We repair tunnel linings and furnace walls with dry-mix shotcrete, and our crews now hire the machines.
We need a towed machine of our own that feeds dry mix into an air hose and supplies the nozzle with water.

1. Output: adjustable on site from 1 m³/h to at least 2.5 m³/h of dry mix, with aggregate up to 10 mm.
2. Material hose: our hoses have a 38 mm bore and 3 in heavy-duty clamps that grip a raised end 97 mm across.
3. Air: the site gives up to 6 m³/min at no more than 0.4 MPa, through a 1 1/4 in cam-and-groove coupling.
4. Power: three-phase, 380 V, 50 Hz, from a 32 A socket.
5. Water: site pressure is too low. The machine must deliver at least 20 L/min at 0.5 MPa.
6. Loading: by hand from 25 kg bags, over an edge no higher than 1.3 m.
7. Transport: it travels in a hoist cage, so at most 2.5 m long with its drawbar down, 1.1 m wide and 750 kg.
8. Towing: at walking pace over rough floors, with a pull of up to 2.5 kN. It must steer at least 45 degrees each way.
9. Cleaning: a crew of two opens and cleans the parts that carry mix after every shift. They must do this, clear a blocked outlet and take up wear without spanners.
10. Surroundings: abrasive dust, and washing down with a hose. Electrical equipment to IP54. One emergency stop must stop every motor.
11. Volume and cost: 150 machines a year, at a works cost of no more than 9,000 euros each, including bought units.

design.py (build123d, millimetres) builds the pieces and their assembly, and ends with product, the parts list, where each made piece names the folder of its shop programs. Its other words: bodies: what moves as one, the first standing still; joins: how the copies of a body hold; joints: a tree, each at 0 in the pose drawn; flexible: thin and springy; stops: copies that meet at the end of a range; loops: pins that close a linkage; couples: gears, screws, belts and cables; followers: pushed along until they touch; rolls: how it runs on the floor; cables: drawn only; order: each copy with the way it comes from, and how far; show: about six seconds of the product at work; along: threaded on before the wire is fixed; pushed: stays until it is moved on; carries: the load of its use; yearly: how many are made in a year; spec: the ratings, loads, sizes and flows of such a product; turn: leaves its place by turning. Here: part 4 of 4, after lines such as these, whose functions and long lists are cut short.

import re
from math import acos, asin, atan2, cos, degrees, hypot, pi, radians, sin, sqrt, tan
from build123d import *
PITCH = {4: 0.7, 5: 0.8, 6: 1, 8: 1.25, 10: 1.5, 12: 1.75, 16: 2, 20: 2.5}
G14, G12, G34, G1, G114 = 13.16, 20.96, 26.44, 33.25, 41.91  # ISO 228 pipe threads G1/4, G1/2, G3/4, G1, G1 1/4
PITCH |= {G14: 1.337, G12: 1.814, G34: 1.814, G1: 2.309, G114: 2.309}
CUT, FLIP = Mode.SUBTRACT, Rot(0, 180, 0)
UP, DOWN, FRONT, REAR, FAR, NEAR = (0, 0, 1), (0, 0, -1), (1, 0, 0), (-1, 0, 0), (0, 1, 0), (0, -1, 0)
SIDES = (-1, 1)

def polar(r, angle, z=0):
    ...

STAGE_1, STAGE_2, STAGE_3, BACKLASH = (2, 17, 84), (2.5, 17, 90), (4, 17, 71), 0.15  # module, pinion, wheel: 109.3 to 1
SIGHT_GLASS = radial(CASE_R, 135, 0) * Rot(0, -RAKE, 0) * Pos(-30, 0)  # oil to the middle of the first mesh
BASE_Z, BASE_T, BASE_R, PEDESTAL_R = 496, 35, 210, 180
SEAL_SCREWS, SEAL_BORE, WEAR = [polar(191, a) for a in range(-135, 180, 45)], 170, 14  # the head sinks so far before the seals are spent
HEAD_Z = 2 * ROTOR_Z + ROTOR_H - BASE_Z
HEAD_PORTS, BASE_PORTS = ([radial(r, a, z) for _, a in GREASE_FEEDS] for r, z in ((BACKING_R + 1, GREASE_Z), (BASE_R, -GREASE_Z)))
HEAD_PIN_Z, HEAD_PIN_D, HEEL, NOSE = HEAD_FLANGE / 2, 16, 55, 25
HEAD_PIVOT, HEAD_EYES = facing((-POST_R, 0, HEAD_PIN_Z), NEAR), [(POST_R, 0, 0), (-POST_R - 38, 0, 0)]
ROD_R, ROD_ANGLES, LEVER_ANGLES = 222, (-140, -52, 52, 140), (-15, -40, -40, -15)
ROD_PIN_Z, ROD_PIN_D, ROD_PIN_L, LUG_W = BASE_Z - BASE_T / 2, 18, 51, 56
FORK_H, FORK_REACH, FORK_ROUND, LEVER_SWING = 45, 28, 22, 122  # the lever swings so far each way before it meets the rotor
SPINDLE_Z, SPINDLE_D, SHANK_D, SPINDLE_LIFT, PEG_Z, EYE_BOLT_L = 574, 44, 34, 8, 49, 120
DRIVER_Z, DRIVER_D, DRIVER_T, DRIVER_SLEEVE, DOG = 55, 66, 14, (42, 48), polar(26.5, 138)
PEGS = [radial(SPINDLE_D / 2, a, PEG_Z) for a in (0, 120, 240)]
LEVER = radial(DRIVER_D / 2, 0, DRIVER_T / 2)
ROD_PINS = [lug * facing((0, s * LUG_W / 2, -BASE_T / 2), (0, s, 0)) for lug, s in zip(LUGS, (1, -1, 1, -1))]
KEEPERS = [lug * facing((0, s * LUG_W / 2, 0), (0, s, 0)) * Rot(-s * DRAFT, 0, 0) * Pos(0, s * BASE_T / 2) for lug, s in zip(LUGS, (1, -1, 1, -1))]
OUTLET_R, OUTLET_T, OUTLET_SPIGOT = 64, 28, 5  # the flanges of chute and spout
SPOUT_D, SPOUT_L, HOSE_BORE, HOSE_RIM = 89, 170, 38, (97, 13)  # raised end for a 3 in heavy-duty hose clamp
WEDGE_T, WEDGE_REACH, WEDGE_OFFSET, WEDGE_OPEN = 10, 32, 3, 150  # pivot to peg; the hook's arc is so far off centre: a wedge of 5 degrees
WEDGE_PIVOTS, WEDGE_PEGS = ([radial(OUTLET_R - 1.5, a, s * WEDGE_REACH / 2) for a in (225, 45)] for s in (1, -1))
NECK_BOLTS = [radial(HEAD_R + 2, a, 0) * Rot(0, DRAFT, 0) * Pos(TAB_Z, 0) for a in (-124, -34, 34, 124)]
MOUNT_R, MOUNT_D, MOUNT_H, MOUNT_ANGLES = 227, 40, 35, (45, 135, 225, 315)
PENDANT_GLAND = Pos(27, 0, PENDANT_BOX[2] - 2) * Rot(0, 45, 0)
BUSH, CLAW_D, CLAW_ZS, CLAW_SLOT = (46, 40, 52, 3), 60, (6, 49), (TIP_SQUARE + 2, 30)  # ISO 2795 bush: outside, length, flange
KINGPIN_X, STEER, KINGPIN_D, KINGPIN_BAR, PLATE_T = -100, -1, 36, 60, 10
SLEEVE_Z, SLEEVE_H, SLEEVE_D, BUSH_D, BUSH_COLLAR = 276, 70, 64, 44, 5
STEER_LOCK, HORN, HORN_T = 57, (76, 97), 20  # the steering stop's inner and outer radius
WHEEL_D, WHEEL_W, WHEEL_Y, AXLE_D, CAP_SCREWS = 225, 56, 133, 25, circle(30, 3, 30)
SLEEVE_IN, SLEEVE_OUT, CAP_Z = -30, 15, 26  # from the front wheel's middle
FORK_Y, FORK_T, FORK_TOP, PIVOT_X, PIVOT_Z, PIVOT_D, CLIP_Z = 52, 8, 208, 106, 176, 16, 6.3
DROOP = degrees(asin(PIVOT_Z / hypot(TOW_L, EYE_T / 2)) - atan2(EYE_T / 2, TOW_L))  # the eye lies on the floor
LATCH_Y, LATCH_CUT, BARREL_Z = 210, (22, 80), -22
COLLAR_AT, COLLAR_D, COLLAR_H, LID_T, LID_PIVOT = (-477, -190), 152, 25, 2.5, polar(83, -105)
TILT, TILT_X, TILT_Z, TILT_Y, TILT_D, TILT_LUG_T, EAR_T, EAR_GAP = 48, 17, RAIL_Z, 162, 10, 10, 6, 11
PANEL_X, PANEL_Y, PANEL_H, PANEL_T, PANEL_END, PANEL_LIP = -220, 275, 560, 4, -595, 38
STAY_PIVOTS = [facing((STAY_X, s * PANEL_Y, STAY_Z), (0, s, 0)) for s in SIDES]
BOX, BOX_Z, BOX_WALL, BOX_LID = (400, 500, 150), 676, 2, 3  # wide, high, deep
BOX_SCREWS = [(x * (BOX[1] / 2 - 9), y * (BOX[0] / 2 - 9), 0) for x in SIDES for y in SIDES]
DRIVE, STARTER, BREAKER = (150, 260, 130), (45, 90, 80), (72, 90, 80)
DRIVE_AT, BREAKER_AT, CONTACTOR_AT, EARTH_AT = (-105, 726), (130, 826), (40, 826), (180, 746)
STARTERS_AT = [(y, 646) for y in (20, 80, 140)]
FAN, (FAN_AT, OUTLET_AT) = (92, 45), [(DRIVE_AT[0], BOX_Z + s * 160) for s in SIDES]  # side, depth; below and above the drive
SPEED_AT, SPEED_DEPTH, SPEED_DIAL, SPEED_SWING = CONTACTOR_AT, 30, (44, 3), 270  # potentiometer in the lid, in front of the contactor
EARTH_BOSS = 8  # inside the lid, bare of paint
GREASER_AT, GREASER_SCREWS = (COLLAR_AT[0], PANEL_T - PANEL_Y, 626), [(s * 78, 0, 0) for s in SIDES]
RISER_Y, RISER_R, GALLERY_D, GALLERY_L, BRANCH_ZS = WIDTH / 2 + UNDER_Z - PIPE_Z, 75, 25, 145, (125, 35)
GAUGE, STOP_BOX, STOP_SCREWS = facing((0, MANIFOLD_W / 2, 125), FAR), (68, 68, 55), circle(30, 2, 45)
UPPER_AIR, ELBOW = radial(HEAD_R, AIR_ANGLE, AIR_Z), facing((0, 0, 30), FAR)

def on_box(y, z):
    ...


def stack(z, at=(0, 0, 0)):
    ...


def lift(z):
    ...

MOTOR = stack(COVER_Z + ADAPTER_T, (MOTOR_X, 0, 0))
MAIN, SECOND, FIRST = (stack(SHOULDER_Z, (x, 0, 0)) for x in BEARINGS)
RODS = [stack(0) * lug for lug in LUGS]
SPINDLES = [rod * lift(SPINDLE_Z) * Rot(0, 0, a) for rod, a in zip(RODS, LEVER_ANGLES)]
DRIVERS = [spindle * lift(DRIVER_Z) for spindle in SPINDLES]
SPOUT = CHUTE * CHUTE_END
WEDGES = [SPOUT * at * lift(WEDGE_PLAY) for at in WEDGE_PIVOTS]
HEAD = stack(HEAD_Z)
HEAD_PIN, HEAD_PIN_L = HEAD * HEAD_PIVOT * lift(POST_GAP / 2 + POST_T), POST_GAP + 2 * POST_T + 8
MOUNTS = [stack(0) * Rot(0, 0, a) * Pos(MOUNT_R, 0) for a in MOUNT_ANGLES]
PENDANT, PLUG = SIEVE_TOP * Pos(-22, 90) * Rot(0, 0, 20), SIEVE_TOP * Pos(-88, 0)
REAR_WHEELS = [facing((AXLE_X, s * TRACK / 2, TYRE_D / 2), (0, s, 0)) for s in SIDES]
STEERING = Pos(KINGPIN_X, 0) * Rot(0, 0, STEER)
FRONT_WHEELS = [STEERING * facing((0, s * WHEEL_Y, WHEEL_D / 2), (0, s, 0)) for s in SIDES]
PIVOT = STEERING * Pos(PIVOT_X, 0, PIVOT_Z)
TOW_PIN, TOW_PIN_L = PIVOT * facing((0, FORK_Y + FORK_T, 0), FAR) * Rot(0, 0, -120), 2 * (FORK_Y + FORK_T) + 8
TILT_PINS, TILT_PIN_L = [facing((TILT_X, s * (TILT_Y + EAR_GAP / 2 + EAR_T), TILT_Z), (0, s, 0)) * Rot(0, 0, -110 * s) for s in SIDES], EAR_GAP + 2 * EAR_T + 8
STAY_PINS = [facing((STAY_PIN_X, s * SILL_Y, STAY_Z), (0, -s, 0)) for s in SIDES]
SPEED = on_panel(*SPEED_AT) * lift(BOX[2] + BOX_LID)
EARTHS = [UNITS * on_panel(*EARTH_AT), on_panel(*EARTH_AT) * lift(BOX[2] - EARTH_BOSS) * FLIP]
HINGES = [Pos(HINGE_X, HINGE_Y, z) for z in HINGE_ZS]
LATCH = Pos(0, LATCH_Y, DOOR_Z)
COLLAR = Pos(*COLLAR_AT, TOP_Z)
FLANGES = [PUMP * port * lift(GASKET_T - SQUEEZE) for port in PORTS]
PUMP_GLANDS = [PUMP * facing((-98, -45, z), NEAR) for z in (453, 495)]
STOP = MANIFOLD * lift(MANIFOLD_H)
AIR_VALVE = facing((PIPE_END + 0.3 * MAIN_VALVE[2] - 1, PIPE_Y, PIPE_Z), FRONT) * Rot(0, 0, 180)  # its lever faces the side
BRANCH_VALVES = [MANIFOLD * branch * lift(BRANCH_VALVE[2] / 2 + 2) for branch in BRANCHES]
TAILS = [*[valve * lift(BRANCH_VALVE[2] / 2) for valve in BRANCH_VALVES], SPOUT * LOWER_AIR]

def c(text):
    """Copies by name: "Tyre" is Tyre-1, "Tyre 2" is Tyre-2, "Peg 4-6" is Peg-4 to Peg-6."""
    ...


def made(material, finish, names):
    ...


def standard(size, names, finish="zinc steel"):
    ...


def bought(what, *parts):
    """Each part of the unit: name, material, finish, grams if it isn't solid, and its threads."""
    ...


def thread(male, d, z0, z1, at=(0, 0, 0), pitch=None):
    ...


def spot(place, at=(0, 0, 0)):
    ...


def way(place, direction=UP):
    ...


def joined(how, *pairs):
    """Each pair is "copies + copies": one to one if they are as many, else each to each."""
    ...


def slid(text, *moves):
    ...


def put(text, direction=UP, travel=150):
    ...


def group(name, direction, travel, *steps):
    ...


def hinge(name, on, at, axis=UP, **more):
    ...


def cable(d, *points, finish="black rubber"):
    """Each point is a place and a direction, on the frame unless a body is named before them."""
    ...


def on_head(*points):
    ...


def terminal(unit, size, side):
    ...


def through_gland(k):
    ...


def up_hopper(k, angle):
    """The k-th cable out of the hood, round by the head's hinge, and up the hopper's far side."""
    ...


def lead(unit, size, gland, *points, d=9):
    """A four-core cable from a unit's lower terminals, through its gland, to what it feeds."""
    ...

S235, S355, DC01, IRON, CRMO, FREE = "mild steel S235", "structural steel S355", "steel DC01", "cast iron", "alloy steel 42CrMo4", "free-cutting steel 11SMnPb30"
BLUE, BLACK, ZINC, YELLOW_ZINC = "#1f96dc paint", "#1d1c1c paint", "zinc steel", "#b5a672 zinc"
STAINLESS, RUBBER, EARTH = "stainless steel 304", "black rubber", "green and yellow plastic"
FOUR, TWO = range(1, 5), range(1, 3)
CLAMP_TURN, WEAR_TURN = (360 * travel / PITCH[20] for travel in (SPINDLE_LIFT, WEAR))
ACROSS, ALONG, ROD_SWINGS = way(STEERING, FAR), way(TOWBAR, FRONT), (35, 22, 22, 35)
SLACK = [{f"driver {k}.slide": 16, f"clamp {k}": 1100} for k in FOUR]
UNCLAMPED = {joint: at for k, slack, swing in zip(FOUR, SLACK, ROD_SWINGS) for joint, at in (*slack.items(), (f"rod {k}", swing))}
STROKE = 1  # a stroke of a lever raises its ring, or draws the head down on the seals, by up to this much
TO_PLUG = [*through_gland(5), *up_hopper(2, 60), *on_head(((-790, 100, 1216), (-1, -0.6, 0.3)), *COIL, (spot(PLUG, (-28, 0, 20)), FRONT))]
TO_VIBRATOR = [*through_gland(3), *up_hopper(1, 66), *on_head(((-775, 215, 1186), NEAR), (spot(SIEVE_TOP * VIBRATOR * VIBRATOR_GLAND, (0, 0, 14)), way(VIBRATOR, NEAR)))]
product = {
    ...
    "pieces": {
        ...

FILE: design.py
        **made("phosphor bronze", "bronze", "Kingpin bush"),
        **made("wear steel 450 HB", BLUE, "Wear plate"),
        **made("rubber NBR", RUBBER, "Lower seal, Upper seal, Agitator gasket, Flinger"),
        **made("rubber NR", RUBBER, "Pocket liner, Outlet liner, Spout cone"),
        **made("foam", RUBBER, "Hopper gasket"),
        **made("TPU", "#c8141c rubber", "Buffer"),
        **made("rubber EPDM", RUBBER, "Flange gasket, Outlet gasket"),

        **standard("ISO2338 8x26", "Dowel", "steel"), **standard("ISO2338 8x18", "Peg", "steel"), **standard("ISO2338 8x20", "Dog pin", "steel"),
        **standard("ISO2338 12x60", "Stop pin", "steel"), **standard("ISO4762 M10x35", "Cover screw"), **standard("ISO4762 M12x90", "Base screw"),
        **standard("ISO4762 M6x16", "Seal screw, Vent screw"), **standard("ISO4762 M5x12", "Keeper screw"),
        **standard("ISO10642 M8x25", "Wear screw"), **standard("ISO4017 M8x20", "Neck screw"), **standard("ISO4032 M8", "Stay nut"),
        **standard("ISO7045 M5x10", "Panel screw, Box screw"), **standard("ISO4017 M6x20", "Unit bolt"), **standard("ISO4017 M8x16", "Sieve bolt"),
        **standard("ISO4017 M10x20", "Hub bolt"), **standard("ISO7045 M5x12", "Cap screw"), **standard("ISO4017 M10x45", "Pump bolt"),
        **standard("ISO4017 M12x25", "Agitator bolt"), **standard("ISO4017 M12x35", "Motor bolt, Chute screw"), **standard("ISO4017 M12x40", "Wheel stud, Post bolt"),
        **standard("ISO4017 M12x50", "Flange bolt"), **standard("ISO4017 M12x70", "Chassis bolt"), **standard("ISO4017 M16x70", "Axle bolt"),
        **standard("ISO4032 M10", "Mount nut, Pump nut"), **standard("ISO4032 M12", "Wheel nut, Flange nut"), **standard("DIN1587 M16", "Dome nut"),
        **standard("ISO7040 M6", "Unit nut"), **standard("ISO7040 M12", "Front nut"), **standard("DIN137 M8", "Wave washer"),
        **standard("ISO7089 M10", "Pump washer"), **bought("thick washer DIN 7349 13", ("Front washer", "steel", ZINC)),
        **standard("BEARING 6205", "Hub inner ring, Hub outer ring", "steel"),
        **{f"{name} {ring} ring": {"bought": f"sealed ball bearing {size}-2RS", "material": "steel", "finish": "steel"}
           for name, size in (("Main", 6012), ("Second", 6308), ("First", 6305), ("Pinion", 6008)) for ring in ("inner", "outer")},
        **{name: {"bought": f"wedge lock washer pair DIN 25201 M{d}", "material": "steel", "finish": ZINC}
           for name, d in (("Cap lock washer", 5), ("Box lock washer", 5), ("Lock washer", 8), ("Hub lock washer", 10), ("Agitator lock washer", 12))},
        **bought("flanged sintered bush ISO 2795 40x46x40", ("Agitator bush", "sintered bronze", "bronze")),
        **bought("parallel key DIN 6885 A 8x7x25", ("First key", "steel C45", "steel")),
        **bought("parallel key DIN 6885 A 14x9x40", ("Second key", "steel C45", "steel")),
        **bought("parallel key DIN 6885 A 18x11x63", ("Main key", "steel C45", "steel")),
        **bought("radial shaft seal 60x80x8", ("Oil seal", "rubber NBR", RUBBER)),
        **bought("large washer ISO 7094 12", ("Agitator washer", "steel", ZINC)),
        **bought("large washer ISO 7093 10", ("Hub washer", "steel", ZINC)),
        **bought("plain washer 37x66x5", ("Kingpin washer", "steel", ZINC)),
        **bought("shoulder screw DIN 923 M6x3", ("Lid screw", "steel", BLUE, 0, thread(True, 6, 0, -9))),
        **bought("shoulder screw DIN 923 M8x5", ("Stay screw", "steel", ZINC, 0, thread(True, 8, 0, -11))),
        **bought("shoulder screw DIN 923 M8x12", ("Stay pin", "steel", ZINC, 0, thread(True, 8, 0, -11))),
        **bought("shoulder screw DIN 923 M10x12 with thread lock", ("Wedge pin", "steel", BLUE, 0, thread(True, 10, 0, -13.5))),
        **bought("eye bolt DIN 444 M20x120", ("Eye bolt", "steel", ZINC, 0, thread(True, 20, 68, EYE_BOLT_L))),
        **bought("rod bellows 20x34x74", ("Bellows", "rubber CR", RUBBER, 20)),
        **bought("rubber-metal mount 40x35 with two M10 studs", ("Rubber mount", "rubber NR", RUBBER, 130, thread(True, 10, 0, -18), thread(True, 10, MOUNT_H, MOUNT_H + 18))),
        **bought("clevis pin ISO 2341 B 16x128", ("Tow pin", "steel", BLUE)),
        **bought("clevis pin ISO 2341 B 16x82", ("Head pin", "steel", ZINC)),
        **bought("clevis pin ISO 2341 B 10x31", ("Tilt pin", "steel", ZINC)),
        **{name: {"bought": f"spring cotter clip DIN 11024, 2.5 mm wire, for a {d} mm pin", "material": "spring steel", "finish": ZINC, "flexible": True}
           for name, d in (("Tilt clip", TILT_D), ("Tow clip", PIVOT_D), ("Head clip", HEAD_PIN_D))},
        **bought("short link chain 4 mm, 11 links", ("Chain", S235, ZINC)),
        **bought("solid wheel 3.00-8 on a steel rim", ("Tyre", "rubber NR", "#363432 rubber"), ("Rim", "steel", "#2a2624 paint")),
        **bought("castor wheel 225x56, rubber on iron, with ball bearings", ("Front tyre", "rubber NR", "#2b2827 rubber"), ("Front bearing", "steel", "steel"),
                 ("Front centre", IRON, "#7c1a18 paint", 0, *[thread(False, 5, CAP_Z, CAP_Z - 12, at) for at in CAP_SCREWS])),
        **bought("weld-on hinge 10x52", ("Fixed leaf", S235, BLUE), ("Door leaf", S235, BLUE)),
        **bought("flush cabinet latch with quarter-turn tongue and fixing clip", ("Latch body", "zinc", "chrome"), ("Latch tongue", "steel", "chrome")),
        **bought("three-phase motor IEC 112M B5, 380 V 4000 W, 1440 rpm, with separately driven fan 380 V 50 W", ("Motor", "aluminium", BLUE, 44000), ("Motor shaft", "steel C45", "steel")),
        **bought("vibration motor 380 V 40 W", ("Vibrator", "aluminium", BLUE, 1900)),
        **bought("electric grease pump 380 V 40 W, 2 L, four metered outlets", ("Grease pump", "aluminium", "grey plastic", 4500)),
        **bought("frequency drive, motor speed controller 380 V 9 A with overload trip", ("Frequency drive", "PC-ABS V0", "dark grey plastic", 3000)),
        **bought("main switch and circuit breaker, three poles, 380 V 20 A", ("Main switch", "PA6 V0", "light grey plastic", 400)),
        **bought("motor starter switch 380 V with overload and no-volt trip", ("Starter", "PA6 V0", "light grey plastic", 300)),
        **bought("main contactor, three poles, 380 V 25 A", ("Contactor", "PA6 V0", "light grey plastic", 400)),
        **bought("door-coupled rotary handle with shaft, IP65", ("Switch handle", "PA6 V0", "black plastic", 0, thread(True, 22, 0, -10, pitch=1))),
        **bought("speed potentiometer 10 kOhm for a 22 mm hole, with dial and knob, IP65",
                 ("Speed dial", "PA6 V0", "light grey plastic", 0, thread(True, 22, 0, -10, pitch=1)), ("Speed knob", "PA6 V0", "black plastic")),
        **bought("lock nut M22x1", ("Handle nut", "PA6", "black plastic", 0, thread(False, 22, 0, 5, pitch=1))),
        **bought("sheet steel enclosure 400x500x150, IP54", ("Switch box", "steel", "light grey paint", 5000, *[thread(False, 5, BOX[2], BOX[2] - 10, at) for at in BOX_SCREWS])),
        **bought("enclosure lid 400x500 with gasket, earth boss and outlet filter, IP54",
                 ("Box lid", "steel", "light grey paint", 2500, thread(False, 5, -EARTH_BOSS, 0, on_box(*EARTH_AT)))),
        **bought("snap-in filter fan 24 V 4 W, 30 m3/h, IP54", ("Filter fan", "ABS V0", "light grey plastic", 250)),
        **bought("emergency stop switch in a box with gland, IP65", ("Stop box", "PC V0", "#f0d23c plastic", 150), ("Stop button", "PC V0", "#c8141c plastic", 20)),
        **bought("earth ring terminal M5", ("Earth terminal", "brass", "brass")),
        **bought("pendant start and stop switch 24 V", ("Pendant", "ABS", "#34363c plastic", 250), ("Pendant button", "ABS", "#f0d23c plastic", 10),
                 ("Pendant gland", "PA6", "light grey plastic")),
        **bought("three-phase mains plug 380 V 32 A with earth pin", ("Supply plug", "PA6", "black plastic", 200)),
        **bought("cable gland M20x1.5", ("Gland", "PA6", "grey plastic", 0, thread(True, 20, 0, -12, pitch=1.5))),
        **bought("gland lock nut M20x1.5", ("Gland nut", "PA6", "grey plastic", 0, thread(False, 20, 0, 5, pitch=1.5))),
        **bought("vertical multistage water pump DN25, 33 L/min at 0.7 MPa, with motor 380 V 1100 W",
                 ("Pump base", IRON, BLACK, 9000), ("Pump sleeve", STAINLESS, STAINLESS, 3000), ("Pump head", IRON, BLACK, 5000),
                 ("Pump stay", STAINLESS, STAINLESS), ("Pump plug", STAINLESS, STAINLESS), ("Pump guard", STAINLESS, STAINLESS, 600),
                 ("Pump motor", "aluminium", "#1e3646 paint", 10000), ("Pump cowl", "steel", BLACK, 600), ("Pump box lid", "aluminium", BLACK, 100),
                 ("Pump plate", "aluminium", "aluminium"), ("Cowl screw", STAINLESS, STAINLESS), ("Pump gland", "PA6", "black plastic")),
        **bought("water quick coupling G1", ("Water coupling", STAINLESS, STAINLESS, 0, thread(False, G1, -16, 0)), ("Coupling tip", "PA6", "black plastic")),
        **bought("ball valve G1 1/4", ("Air lever", "steel", "#123c72 plastic"),
                 ("Air valve", STAINLESS, STAINLESS, 0, *[thread(False, G114, s * 42, s * 24.2) for s in SIDES])),
        **bought("ball valve G3/4, male and female", ("Branch lever", "steel", "#123c72 plastic"),
                 ("Branch valve", STAINLESS, STAINLESS, 0, thread(False, G34, 30, 17), thread(True, G34, -30, -44))),
        **bought("cam and groove coupler type B, G1 1/4", ("Cam coupling", "aluminium", "aluminium", 0, thread(True, G114, 2, -16))),
        **bought("hose tail G3/4 x 25 with hose clip", ("Hose tail", "steel", ZINC, 0, thread(True, G34, 2, -12))),
        **bought("swivel elbow hose tail G3/4 x 25 with hose clip", ("Elbow tail", "steel", ZINC), ("Elbow nut", "steel", ZINC, 0, thread(True, G34, 2, -12))),
        **bought("breather plug G1/2 with filter", ("Breather", "brass", "brass", 0, thread(True, G12, 0, -12))),
        **bought("oil sight glass G1/2", ("Sight glass", "brass", "brass", 0, thread(True, G12, 0, -12))),
        **bought("oil plug G1/2", ("Oil plug", "steel", ZINC, 0, thread(True, G12, 0, -12))),
        **bought("dust bag with draw cord", ("Dust bag", "fabric", "white fabric", 100)),
        **bought("pressure gauge 50 mm, 0 to 10 bar, G1/4", ("Gauge", "brass", STAINLESS, 120, thread(True, G14, 2, -12))),
        **bought("grease line fitting G1/4 x 6", ("Grease fitting", "brass", "brass", 0, thread(True, G14, 2, -12))),
    },
    "bodies": {
        "frame": [],
        "motor": c("Motor shaft, Motor pinion, First key 2, Pinion inner ring"),
        "first shaft": c("First shaft, First wheel, First key, First inner ring 1-2"),
        "second shaft": c("Second shaft, Second wheel, Second key, Second inner ring 1-2"),
        "rotor": c("Main shaft, Main wheel, Main key, Main inner ring 1-2, Flinger, Rotor, Pocket liner 1-10, Wear plate 1-2, Wear screw 1-10"),
        "head": c("Head, Upper seal, Upper backing, Seal screw 8-14, Agitator bush, Agitator gasket, Vent flange, Vent pipe, Vent screw 1-4, Dust bag, "
                  "Grease fitting 1-2, Elbow nut, Elbow tail, Hopper floor, Neck, Neck tab 1-4, Neck screw 1-4, Neck ring, Hopper gasket, Hopper ring, Hopper, Hopper foot 1-4, "
                  "Rubber mount 1-4, Mount nut 1-8, Sieve lug 1-4, Sieve, Sieve bolt 1-4, Bag blade 1-4, Vibrator, Unit bolt 1-4, Unit nut 1-4, "
                  "Hopper rim, Lock washer 1-8, Pendant, Pendant button, Pendant gland, Supply plug"),
        "head pin": c("Head pin, Head clip"),
        "agitator": c("Agitator shaft, Agitator, Agitator washer, Agitator lock washer, Agitator bolt"),
        "spout": c("Outlet spout, Spout cone, Wedge pin 1-2, Hose tail 3"),
        **{f"wedge {k}": c(f"Spout wedge {k}") for k in TWO},
        **{f"rear wheel {k}": c(f"Hub {k}, Hub cap {k}, Rim {k}, Tyre {k}, Hub outer ring {2 * k - 1}-{2 * k}, Wheel stud {4 * k - 3}-{4 * k}, Wheel nut {4 * k - 3}-{4 * k}") for k in TWO},
        "steering": c("Kingpin, Steering stop, Chain, Stop pin, Front axle, Fork plate 1-2, Fork bridge, Front bearing 1-2, Front washer 1-2, Front nut 1-2"),
        "tow pin": c("Tow pin, Tow clip"),
        **{f"front wheel {k}": c(f"Front tyre {k}, Front centre {k}, Front cap {k}, Cap lock washer {3 * k - 2}-{3 * k}, Cap screw {3 * k - 2}-{3 * k}") for k in TWO},
        "towbar": c("Towbar knuckle, Towbar, Towbar nose, Tow handle, Tow eye"),
        "hood": c("Hood wrapper, Hood side 1-2, Front sill, Side sill 1-2, Stay pin 1-2, Tilt ear 1-4, Hood handle, Collar, Lid post, Wave washer, Lid screw, "
                  "Cable lug, Door stop, Fixed leaf 1-2"),
        **{f"stay {k}": c(f"Hood stay {k}") for k in TWO},
        **{f"tilt pin {k}": c(f"Tilt pin {k}, Tilt clip {k}") for k in TWO},
        "door": c("Door, Door leaf 1-2, Latch body"),
        "latch": c("Latch tongue"),
        "lid": c("Collar lid"),
        "speed knob": c("Speed knob"),
        "air valve": c("Air lever"),
        **{f"branch valve {k}": c(f"Branch lever {k}") for k in TWO},
        **{f"rod {k}": c(f"Eye bolt {k}, Bellows {k}") for k in FOUR},
        **{f"clamp {k}": c(f"Clamp spindle {k}, Peg {3 * k - 2}-{3 * k}, Buffer cup {k}, Buffer cup {k + 4}, Buffer {k}, Dome nut {k}") for k in FOUR},
        **{f"driver {k}": c(f"Driver ring {k}, Dog pin {k}, Clamp lever {k}") for k in FOUR},
    },
    "joins": [
        *joined("weld",  # MAG fillet welds
                "Side rail 1-2 + Front rail", "Side rail 1-2 + Cross rail", "Chassis block 1-2 + Side rail 1-2", "Chassis block 3-4 + Side rail 1-2",
                "Pump arm 1-2 + Side rail", "Pump arm 1-2 + Pump shelf", "Kingpin plate + Front rail, Cross rail, Kingpin sleeve",
                "Front rail + Tilt lug 1-2", "Chassis block 1-4 + Chassis pad 1-4",
                "Control panel + Side rail 1-2", "Air block + Chassis block 4", "Riser + Air block, Manifold, Pipe hanger 2",
                "Pipe hanger 1-2 + Cross rail, Side rail 2", "Axle beam + Stub axle 1-2", "Vent flange + Vent pipe", "Neck + Neck ring, Hopper floor", "Hopper floor + Neck tab 1-4",
                "Post foot + Guide post, Post cheek 1-2", "Post foot 2 + Guide post 2, Post cheek 3-4", "Guide post + Post cheek 1-2", "Guide post 2 + Post cheek 3-4",
                "Front sill + Hood wrapper, Side sill 1-2", "Side sill 1-2 + Hood side 1-2",
                "Hopper + Hopper ring, Hopper rim, Hopper foot 1-4, Sieve lug 1-4", "Sieve + Bag blade 1-4", "Front axle + Kingpin, Fork plate 1-2",
                "Kingpin + Steering stop, Chain", "Fork bridge + Fork plate 1-2", "Towbar + Towbar knuckle, Towbar nose", "Towbar nose + Tow handle, Tow eye",
                "Hood wrapper + Hood side 1-2, Tilt ear 1-4, Hood handle, Collar, Lid post, Cable lug, Door stop, Fixed leaf 1-2", "Door + Door leaf 1-2",
                "Counter flange 1-2 + Water nipple 1-2"),
        *joined("press", "Kingpin bush + Kingpin sleeve", "Gear case + Dowel 1-2", "Seal collar + Gear cover, Oil seal", "Flinger + Main shaft", "Agitator bush + Head",
                "Stop pin + Kingpin", "Hub cap 1-2 + Hub 1-2", "Hub outer ring 1-2 + Hub", "Hub outer ring 3-4 + Hub 2", "Bellows 1-4 + Eye bolt 1-4",
                *[f"{n} shaft + {n} wheel, {n} inner ring 1-2" for n in ("Main", "Second", "First")], "Motor pinion + Pinion inner ring",
                *[f"Clamp spindle {k} + Peg {3 * k - 2}-{3 * k}" for k in FOUR], "Driver ring 1-4 + Clamp lever 1-4", "Driver ring 1-4 + Dog pin 1-4"),
        *joined("overmould", "Lower seal + Lower backing", "Upper seal + Upper backing"),
        *joined("glue", "Hopper gasket + Neck ring", "Buffer 1-4 + Buffer cup 1-4", "Buffer 1-4 + Buffer cup 5-8"),
        *joined("tie", "Dust bag + Vent pipe"),
        *joined("clamp", "Latch body + Door", "Tilt clip 1-2 + Tilt pin 1-2", "Tow clip + Tow pin", "Head clip + Head pin"),
        *joined("snap", "Filter fan + Box lid"),
        *joined("rests", "Pendant + Sieve", "Supply plug + Sieve"),
    ],

    "joints": [
        hinge("motor", "frame", MOTOR),
        hinge("first shaft", "frame", FIRST),
        hinge("second shaft", "frame", SECOND),
        hinge("rotor", "frame", MAIN),
        hinge("head", "frame", HEAD * Pos(HEAD_PIVOT.position), type="turn-slide", about=NEAR, holds_by=c("Upper seal, Wear plate 2"),
              range={"slide": [-WEAR, 0], "turn": [0, 90]}, after={**UNCLAMPED, "head.turn": 90}),
        hinge("head pin", "head", HEAD_PIN, slack=True),
        hinge("agitator", "head", HEAD * lift(CLAW_ZS[1])),
        hinge("spout", "frame", SPOUT, type="slide", range=[0, 2 * OUTLET_SPIGOT], comes_out=True, after={f"wedge {k}": 90 for k in TWO}, holds_by=c("Spout wedge, Wedge pin 3")),
        *[hinge(f"wedge {k}", "spout", WEDGES[k - 1], DOWN, range=[0, WEDGE_OPEN], holds_by=c(f"Spout wedge {k}, Wedge pin {k + 2}")) for k in TWO],
        *[hinge(f"rear wheel {k}", "frame", REAR_WHEELS[k - 1]) for k in TWO],
        hinge("steering", "frame", STEERING * lift(SLEEVE_Z), range=[-STEER_LOCK - STEER, STEER_LOCK - STEER]),
        *[hinge(f"front wheel {k}", "steering", FRONT_WHEELS[k - 1]) for k in TWO],
        hinge("towbar", "steering", PIVOT, NEAR, range=[0, round(84 + DROOP)], holds_by="hand"),
        hinge("hood", "frame", Pos(TILT_X, 0, TILT_Z), FAR, range=[0, TILT], holds_by="hand"),
        *[hinge(f"stay {k}", "frame", STAY_PIVOTS[k - 1], (0, 0, -SIDES[k - 1])) for k in TWO],
        hinge("tow pin", "steering", TOW_PIN, slack=True),
        *[hinge(f"tilt pin {k}", "hood", TILT_PINS[k - 1], slack=True) for k in TWO],
        hinge("latch", "door", LATCH * lift(BARREL_Z), FRONT, range=[0, 90], holds_by=c("Latch body, Latch tongue")),
        hinge("door", "hood", HINGES[0], DOWN, range=[0, 180], after={"latch": 90}),
        hinge("lid", "hood", COLLAR * Pos(LID_PIVOT), holds_by=c("Wave washer, Collar lid")),
        hinge("speed knob", "frame", SPEED, DOWN, range=[0, SPEED_SWING], holds_by=c("Speed dial, Speed knob")),
        hinge("air valve", "frame", AIR_VALVE, NEAR, range=[0, 90], holds_by=c("Air valve, Air lever")),
        *[hinge(f"branch valve {k}", "frame", BRANCH_VALVES[k - 1], NEAR, range=[0, 90], holds_by=c(f"Branch valve {k}, Branch lever {k}")) for k in TWO],
        *[joint for k, swing, slack, lever in zip(FOUR, ROD_SWINGS, SLACK, LEVER_ANGLES) for joint in (
            hinge(f"rod {k}", "frame", RODS[k - 1] * lift(ROD_PIN_Z), FAR, range=[0, swing], after=slack, holds_by="hand"),
            hinge(f"driver {k}", f"rod {k}", DRIVERS[k - 1], type="turn-slide", holds_by="hand", after={f"driver {k}.slide": STROKE, "head.slide": -STROKE},
                  range={"slide": [0, HEAD_Z - STROKE - SPINDLE_Z - DRIVER_Z - DRIVER_SLEEVE[1]], "turn": [-LEVER_SWING - lever, LEVER_SWING - lever]}),
            hinge(f"clamp {k}", f"rod {k}", SPINDLES[k - 1], type="screw", pitch=PITCH[20], range=[-WEAR_TURN, CLAMP_TURN]))],
    ],
    "stops": [*[{"joint": f"clamp {k}", "at": CLAMP_TURN, "between": c(f"Clamp spindle {k}, Head")} for k in FOUR],
              {"joint": "head.turn", "at": 90, "between": c("Head, Guide post 2")},
              *[{"joint": "steering", "at": s * STEER_LOCK - STEER, "between": c("Steering stop, Kingpin plate")} for s in SIDES],
              *[{"joint": "hood", "at": TILT, "between": c(f"Stay pin {k}, Hood stay {k}")} for k in TWO]],
    "loops": [{"between": [f"stay {k}", "hood"], "type": "slot", "at": spot(at, (0, 0, 8.5)), "axis": FAR, "along": FRONT} for k, at in zip(TWO, STAY_PINS)],
    "couples": [
        {"follows": "first shaft", "drive": "motor", "ratio": -STAGE_1[1] / STAGE_1[2], "between": c("First wheel, Motor pinion")},
        {"follows": "second shaft", "drive": "first shaft", "ratio": -STAGE_2[1] / STAGE_2[2], "between": c("Second wheel, First shaft")},
        {"follows": "rotor", "drive": "second shaft", "ratio": -STAGE_3[1] / STAGE_3[2], "between": c("Main wheel, Second shaft")},
    ],
    "followers": [{"joint": "agitator", "between": c("Agitator shaft, Main shaft"), "pushed": True},
                  *[{"joint": f"clamp {k}", "between": c(f"Peg {3 * k - 1}, Dog pin {k}"), "pushed": True} for k in FOUR]],
    "rolls": {"along": FRONT, "wheels": [[f"{end} wheel {k}", f"{tyre}-{k}"] for end, tyre in (("rear", "Tyre"), ("front", "Front tyre")) for k in TWO]},
    "cables": [
        cable(10, (terminal(BREAKER_AT, BREAKER, 1), UP), *TO_PLUG),  # supply: three phases and earth
        *[cable(3, ((PANEL_X + BOX_WALL + 2, EARTH_AT[0], EARTH_AT[1] + 7 * s), (0, 0, s)), ((PANEL_X + 30, EARTH_AT[0], z), (0, -1, s)), *route, finish=EARTH)
          for s, z, route in ((1, 886, TO_PLUG), (-1, 546, TO_VIBRATOR))],  # earth cores; the hopper stands on rubber
        cable(9, (terminal(BREAKER_AT, BREAKER, -1), DOWN), ((PANEL_X + 45, 78, BREAKER_AT[1]), UP), (terminal(CONTACTOR_AT, STARTER, 1), DOWN)),
        *[cable(7, (terminal(CONTACTOR_AT, STARTER, -1), DOWN), (terminal(at, STARTER, 1), DOWN)) for at in STARTERS_AT],
        cable(9, (terminal(CONTACTOR_AT, STARTER, -1), DOWN), ((PANEL_X + 45, DRIVE_AT[0] + DRIVE[0] / 2, DRIVE_AT[1]), NEAR)),
        cable(7, ((PANEL_X + 20, CONTACTOR_AT[0] - STARTER[0] / 2, CONTACTOR_AT[1]), NEAR), ((PANEL_X + 20, -16, 726), DOWN), ((PANEL_X + 30, -16, 566), DOWN), *through_gland(6),
              ((-330, 170, 366), (-1, 1, -1)), ((-394, 250, 323), FAR), ((-400, 320, 323), FAR), ((-408, RISER_Y, 426), UP), ((-400, RISER_Y, 906), UP),
              (spot(STOP, (STOP_BOX[0] / 2, 0, 25)), REAR)),  # the emergency stop drops the contactor, and with it every motor
        lead(DRIVE_AT, DRIVE, 0, ((-310, 60, 552), FAR), (spot(MOTOR, (55, 140, 130)), REAR)),
        cable(9, (terminal(CONTACTOR_AT, STARTER, -1), DOWN), ((PANEL_X + 60, 17, 758), NEAR), ((PANEL_X + 60, -6, CONTACTOR_AT[1]), UP), *through_gland(7),
              (spot(MOTOR, (130, 0, 410)), REAR)),  # the motor's fan runs whenever the contactor is in
        lead(STARTERS_AT[0], STARTER, 1, ((-280, -60, 356), DOWN), ((-270, -250, 304), NEAR), ((-278, -510, 307), NEAR), ((-330, -578, 331), (-1, -0.3, 1)),
             ((-366, -575, 426), UP), ((-369, -560, 666), UP), (spot(PUMP_GLANDS[0], (0, 0, 8)), (0, 1, 0.3)), d=14),
        lead(STARTERS_AT[1], STARTER, 2, ((-300, -100, 566), NEAR), (spot(Pos(GREASER_AT), (62, 90, 0)), REAR)),
        cable(9, (terminal(STARTERS_AT[2], STARTER, -1), DOWN), *TO_VIBRATOR),
        lead(DRIVE_AT, DRIVE, 4, ((-310, 120, 480), FAR), *up_hopper(0, 72),
             *on_head(((-720, 170, 1228), (0, -0.3, 1)), ((-790, 135, 1283), (-1, -0.4, 0)), (spot(PENDANT * PENDANT_GLAND, (0, 0, 24)), way(PENDANT * PENDANT_GLAND, DOWN)))),
        *[cable(6, (spot(Pos(GREASER_AT), (-62, 40 + 30 * k, -30)), REAR),
                *[((-580 - 10 * k, y + 15 * k, z), to) for y, z, to in ((-125, 700, UP), (-175, 770, NEAR), (-217, 640, DOWN))],  # a turn of slack inside the hood
                ((-650, -240, 471 + 35 * k), (-1, 0, 0.4)), ((-734 + 8 * k, -294, 654 + 15 * k), UP),
                *on_head(((-715, -235, 801 - 15 * k), (1, 0.8, 0.8)), (spot(HEAD * port, (0, 0, 22)), way(port, DOWN))))
          for k, port in enumerate(HEAD_PORTS)],  # grease lines; their loops let the head tilt
        *[cable(6, (spot(Pos(GREASER_AT), (-62, 100 + 30 * k, -30)), REAR), (spot(stack(BASE_Z) * port, (0, 0, 22)), way(port, DOWN))) for k, port in enumerate(BASE_PORTS)],
        cable(34, (spot(TAILS[0], (0, 0, 50)), REAR), ((-810, 370, 700), (-0.5, 0.2, -0.8)), ((-1115, 295, 645), (-0.5, -0.7, 0.6)),
              *on_head((spot(HEAD * UPPER_AIR * ELBOW, (0, 0, 55)), NEAR))),  # upper air hose; its sag lets the clamp behind it swing out and the head tilt
        cable(34, (spot(TAILS[1], (0, 0, 50)), REAR), ((-820, 335, 646), (-1, 0, -1)), ((-1050, 305, 466), (-1, -0.2, -0.7)), ((-1170, 215, 345), (-0.4, -1, -0.5)),
              ("spout", spot(TAILS[2], (0, 0, 50)), way(TAILS[2], DOWN))),  # lower air hose
        cable(5, (terminal((FAN_AT[0] - 60, DRIVE_AT[1]), DRIVE, -1), DOWN), ((PANEL_X + 70, FAN_AT[0] - 80, FAN_AT[1] - 30), FRONT),
              ((PANEL_X + BOX[2] - 30, FAN_AT[0] - FAN[0] / 2, FAN_AT[1] - 25), FAR)),  # two cores, from the drive's 24 V terminals to the fan
        cable(5, (spot(SPEED, (0, 0, -SPEED_DEPTH)), REAR), ((PANEL_X + 93, SPEED_AT[0], SPEED_AT[1] - 30), DOWN),
              ((PANEL_X + 93, DRIVE_AT[0] + DRIVE[0] / 2, DRIVE_AT[1] - 40), NEAR)),  # three screened cores, to the drive's 10 V, analogue input and common
        cable(3, (spot(EARTHS[0], (0, 7, 2)), NEAR), ((PANEL_X + 30, EARTH_AT[0] - 30, EARTH_AT[1]), FRONT), ((PANEL_X + 115, EARTH_AT[0] - 90, EARTH_AT[1]), FRONT),
              (spot(EARTHS[1], (0, 7, 2)), FAR), finish=EARTH),  # earths the lid, which carries the potentiometer
    ],
    "order": [
        {"put": c("Front rail")},
        put("Side rail 1-2", REAR), put("Cross rail"), put("Chassis block 1-4"), put("Pump arm 1-2, Kingpin plate", DOWN),
        put("Chassis pad 1-4, Pump shelf, Kingpin sleeve, Control panel"),
        put("Tilt lug 1-2", FRONT), put("Air block, Pipe hanger", DOWN), put("Riser", FAR), put("Pipe hanger 2", UP, 450), put("Manifold"),
        put("Air pipe", FRONT, 300), put("Kingpin bush", DOWN),
        *group("gearbox", UP, 800,
               {"put": c("Gear case")},
               *group("gears in mesh", UP, 300, *[step for n, side, mesh in (("Second", DOWN, UP), ("Main", UP, REAR), ("First", UP, FRONT)) for step in group(
                   f"{n} gear", mesh, 150, {"put": c(f"{n} shaft")}, put(f"{n} key", FRONT), put(f"{n} wheel", side, 450),
                   put(f"{n} inner ring, {n} outer ring", DOWN), put(f"{n} inner ring 2, {n} outer ring 2", UP, 400))]),
               put("Dowel 1-2"), put("Gear cover", UP, 400), put("Cover screw 1-12, Breather"), put("Oil plug 1-2", DOWN), put("Sight glass", SIGHT_GLASS),
               *group("pinion", UP, 150, {"put": c("Motor pinion")}, put("Pinion inner ring, Pinion outer ring", DOWN)), put("Motor adapter"), put("Cover screw 13-16"),
               *[put(name, UP, 350) for name in ("Seal collar", "Oil seal", "Flinger")],
               *group("rear axle", DOWN, 150, {"put": c("Axle beam")}, put("Stub axle", NEAR), put("Stub axle 2", FAR)), put("Axle bolt 1-2", DOWN)),
        put("Chassis bolt 1-4"),
        *[step for k, at in zip(TWO, REAR_WHEELS) for step in (
            *group(f"hub {k}", at, 150, {"put": c(f"Hub {k}")}, put(f"Hub inner ring {2 * k - 1}, Hub outer ring {2 * k - 1}", at * FLIP),
                   put(f"Hub inner ring {2 * k}, Hub outer ring {2 * k}", at), put(f"Wheel stud {4 * k - 3}-{4 * k}", at * FLIP)),
            *[put(text, at) for text in (f"Hub washer {k}", f"Hub lock washer {k}", f"Hub bolt {k}", f"Hub cap {k}", f"Rim {k}, Tyre {k}", f"Wheel nut {4 * k - 3}-{4 * k}")])],
        *group("fork", DOWN, 150, {"put": c("Kingpin")}, put("Front axle", ACROSS, 250), put("Fork plate", FRONT_WHEELS[0]), put("Fork plate 2", ACROSS),
               put("Fork bridge"), put("Steering stop", way(STEERING, REAR)), put("Chain", FRONT_WHEELS[0])),
        put("Kingpin washer"), put("Stop pin", ACROSS, 80),
        *[put(text, at) for k, at in zip(TWO, FRONT_WHEELS) for text in (
            f"Front tyre {k}, Front centre {k}, Front bearing {k}", f"Front washer {k}", f"Front nut {k}", f"Front cap {k}",
            f"Cap lock washer {3 * k - 2}-{3 * k}", f"Cap screw {3 * k - 2}-{3 * k}")],
        *group("towbar", ALONG, 150, {"put": c("Towbar knuckle")}, *[put(n, ALONG) for n in ("Towbar", "Towbar nose", "Tow handle", "Tow eye")]),
        put("Tow pin", ACROSS), put("Tow clip", way(TOW_PIN, FRONT), 35),
        *group("motor", UP, 150, {"put": c("Motor, Motor shaft")}, put("First key 2", way(MOTOR, FRONT))),
        slid("Motor bolt 1-2", (0, 0, 36), (0, 120, 0), (0, 0, 500)), slid("Motor bolt 3-4", (0, 0, 36), (0, -100, 0), (0, 0, 500)),
        *group("base", UP, 500, {"put": c("Rotor base")}, put("Outlet gasket", DOWN),
               *group("chute", DOWN, 150, {"put": c("Outlet chute")}, *[put(f"Wedge pin {k + 2}", SPOUT * at, 25) for k, at in zip(TWO, WEDGE_PEGS)]),
               put("Chute screw 1-2", DOWN, 25), put("Eye bolt 1-4"),
               *[put(text, at, 60) for k, at in zip(FOUR, ROD_PINS) for text in (f"Rod pin {k}", f"Keeper plate {k}")],
               *[put(f"Keeper screw {2 * k - 1}-{2 * k}", at, 60) for k, at in zip(FOUR, KEEPERS)]),
        *[step for k in TWO for step in group(f"post {k}", UP, 250, {"put": c(f"Post foot {k}")}, put(f"Guide post {k}"), put(f"Post cheek {2 * k - 1}-{2 * k}", UP, 250))],
        put("Base screw 1-6, Post bolt 1-4"), *[put(f"Grease fitting {k + 2}", at, 40) for k, at in zip(TWO, BASE_PORTS)],
        put("Outlet liner", SPOUT, 290), put("Spout cone", SPOUT), put("Outlet spout", SPOUT),
        *[step for k, at in zip(TWO, WEDGES) for step in ({**put(f"Spout wedge {k}", at, 20), "turn": {"at": spot(at), "axis": way(at, DOWN), "angle": 90}}, put(f"Wedge pin {k}", at, 32))],
        *group("lower plate", UP, 350, {"put": c("Lower backing")}, put("Lower seal")), put("Seal screw 1-7"),
        *group("rotor", UP, 350, {"put": c("Rotor")}, put("Wear plate", DOWN), put("Wear screw 1-5", DOWN), put("Pocket liner 1-10"), put("Wear plate 2"), put("Wear screw 6-10")),
        put("Bellows 1-4", UP, 100),
        *[step for k, at in zip(FOUR, SPINDLES) for step in (
            *group(f"spindle {k}", UP, 150, {"put": c(f"Clamp spindle {k}")}, *[put(f"Peg {3 * k - 2 + n}", at * peg) for n, peg in enumerate(PEGS)]),
            *group(f"driver {k}", UP, 250, {"put": c(f"Driver ring {k}")}, put(f"Dog pin {k}", DOWN), put(f"Clamp lever {k}", at * LEVER)))],
        *group("head", UP, 150, {"put": c("Head")}, put("Agitator bush", DOWN), *group("upper plate", DOWN, 150, {"put": c("Upper backing")}, put("Upper seal", DOWN)),
               put("Seal screw 8-14", DOWN), *group("vent", NEAR, 150, {"put": c("Vent flange")}, put("Vent pipe", NEAR)), put("Vent screw 1-4", NEAR),
               put("Elbow nut, Elbow tail", UPPER_AIR), *[put(f"Grease fitting {k}", at) for k, at in zip(TWO, HEAD_PORTS)], put("Agitator shaft", DOWN)),
        put("Head pin", NEAR, 90), put("Head clip", way(HEAD_PIN, REAR), 35),
        *[step for k in FOUR for step in group(f"buffer {k}", UP, 150, {"put": c(f"Buffer cup {k}")}, put(f"Buffer {k}"), put(f"Buffer cup {k + 4}"))],
        put("Dome nut 1-4"),
        *group("neck", UP, 150, {"put": c("Hopper floor")}, put("Neck tab 1-4", DOWN), put("Neck"), put("Neck ring"), put("Hopper gasket"),
               put("Rubber mount 1-4"), put("Mount nut 1-4", DOWN)),
        *[put(f"{name} {k}", at, 40) for k, at in zip(FOUR, NECK_BOLTS) for name in ("Lock washer", "Neck screw")],
        put("Agitator gasket"), put("Agitator"), put("Agitator washer"), put("Agitator lock washer"), put("Agitator bolt"),
        put("Switch box", FRONT), put("Gland 1-8", REAR, 50), put("Frequency drive, Main switch, Contactor, Starter 1-3, Earth terminal, Gland nut 1-8", FRONT),
        put("Panel screw 1-13", FRONT), *group("box lid", FRONT, 150, {"put": c("Box lid")}, put("Filter fan, Switch handle 1-4", FRONT),
                                               put("Speed dial, Speed knob", FRONT), put("Handle nut 1-5, Earth terminal 2", REAR), put("Panel screw 14", REAR)),
        put("Box lock washer 1-4", FRONT), put("Box screw 1-4", FRONT), put("Stop box, Stop button"), put("Box screw 5-6"),
        put("Grease pump", UP, 400), put("Unit bolt 5-6", FAR, 30), put("Unit nut 5-6", NEAR),
        put("Air valve, Air lever", FRONT), put("Cam coupling", FRONT), put("Gauge", FAR),
        *[put(f"Branch valve {k}, Branch lever {k}", REAR, 50) for k in TWO], put("Hose tail 1-2", REAR, 50), put("Hose tail 3", TAILS[2], 30),
        *[step for k, at in zip(TWO, STAY_PIVOTS) for step in (put(f"Hood stay {k}", at), put(f"Stay screw {k}", at), put(f"Stay nut {k}", at * FLIP, 30))],

        *group("hood", UP, 800, {"put": c("Hood wrapper")}, put("Door stop", REAR), put("Hood side", NEAR), put("Hood side 2", FAR),
               put("Side sill 1-2", DOWN), put("Front sill", DOWN), put("Tilt ear 1-4", FRONT),
               put("Hood handle, Collar, Cable lug"), put("Lid post"), put("Door", FRONT), *[put(f"Fixed leaf {k}, Door leaf {k}", FRONT) for k in TWO],
               put("Latch body", FRONT), put("Latch tongue", REAR), put("Collar lid"), put("Wave washer"), put("Lid screw")),
        *[step for k, at in zip(TWO, TILT_PINS) for step in (put(f"Tilt pin {k}", at, 45), put(f"Tilt clip {k}", way(at, FRONT), 35))],
        *[slid(f"Stay pin {k}", (0, -100 * s, 0), (65, 0, 0), (0, 0, -380)) for k, s in zip(TWO, SIDES)],

        *group("hopper", UP, 150, {"put": c("Hopper")}, put("Hopper ring", DOWN), put("Sieve lug 1-4"), put("Hopper rim"),
               *[put(f"Hopper foot {k}", way(at, FRONT)) for k, at in zip(FOUR, MOUNTS)]),
        *[slid(f"Mount nut {k + 4}", (0, 0, 17), polar(45, a), (0, 300 * sin(radians(a)), 200)) for k, a in zip(FOUR, MOUNT_ANGLES)],
        *group("sieve", UP, 150, {"put": c("Sieve")}, *[put(f"Bag blade {k}") for k in FOUR], put("Vibrator"), put("Unit bolt 1-4"), put("Unit nut 1-4", DOWN)),
        put("Lock washer 5-8"), put("Sieve bolt 1-4"), put("Pendant, Pendant button, Pendant gland"), put("Supply plug"),
        put("Dust bag", NEAR),
        put("Pump base, Pump sleeve, Pump head, Pump stay 1-4, Pump plug 1-2, Pump guard, Pump motor, Pump cowl, Pump box lid, Pump plate, Cowl screw 1-4, Pump gland 1-2"),
        put("Flange nut 1-2, Flange nut 7-8", FAR, 70), put("Flange nut 3-6", NEAR),
        put("Pump washer 1-4", UP, 50), put("Pump bolt 1-4", UP, 50), put("Pump nut 1-4", DOWN),
        *[step for k, at in zip(TWO, FLANGES) for step in (
            put(f"Flange gasket {k}", at), *group(f"flange {k}", at, 50, {"put": c(f"Counter flange {k}")}, put(f"Water nipple {k}", at)),
            put(f"Flange bolt {4 * k - 3}-{4 * k}", at, 60))],
        put("Water coupling, Coupling tip", FRONT),
    ],
    "carries": [{"on": c("Hopper floor"), "newtons": 1000}, {"on": c("Sieve"), "newtons": 400}],  # a full hopper, and a bag
    "spec": {
        "grams": 646000, "ip": 54, "volts": 380, "watts": 5230,
        "work": [{"drive": "motor", "by": "motor", "out": "rotor", "newtons": 2500000, "rated": 26500}],
        "loads": [{"joint": "rotor", "newton_metres": 2900}, {"on": "Tow eye-1", "newtons": 3000, "way": FRONT},
                  *[{"in": copy, "bar": 4} for copy in c("Air pipe, Air block, Riser, Manifold, Outlet spout")]],
        "flows": [
            *[{"of": "air", "bar": 4, "in": spot(AIR_VALVE, (0, 0, 65)), "out": spot(tail, (0, 0, 15)), "open": {"air valve": 90}, "shut": {"air valve": 0}, "bore": 18}
              for tail in TAILS[:2]],
            {"of": "air", "bar": 4, "in": spot(HEAD * UPPER_AIR), "out": spot(SPOUT, (0, 0, SPOUT_L - 90)), "bore": 16}],
    },
    "show": [
        {"move": {"towbar": 35}, "seconds": 0.7},
        {"move": {"roll": 300}, "seconds": 1},
        {"move": {"steering": -35}, "seconds": 0.7},
        {"move": {"latch": 90, "towbar": 0}, "seconds": 0.5},
        {"move": {"door": 100}, "seconds": 0.8},
        {"move": {"air valve": 90}, "seconds": 0.5},
        {"move": {"motor": -21600}, "seconds": 2.5, "steady": True},
    ],
}
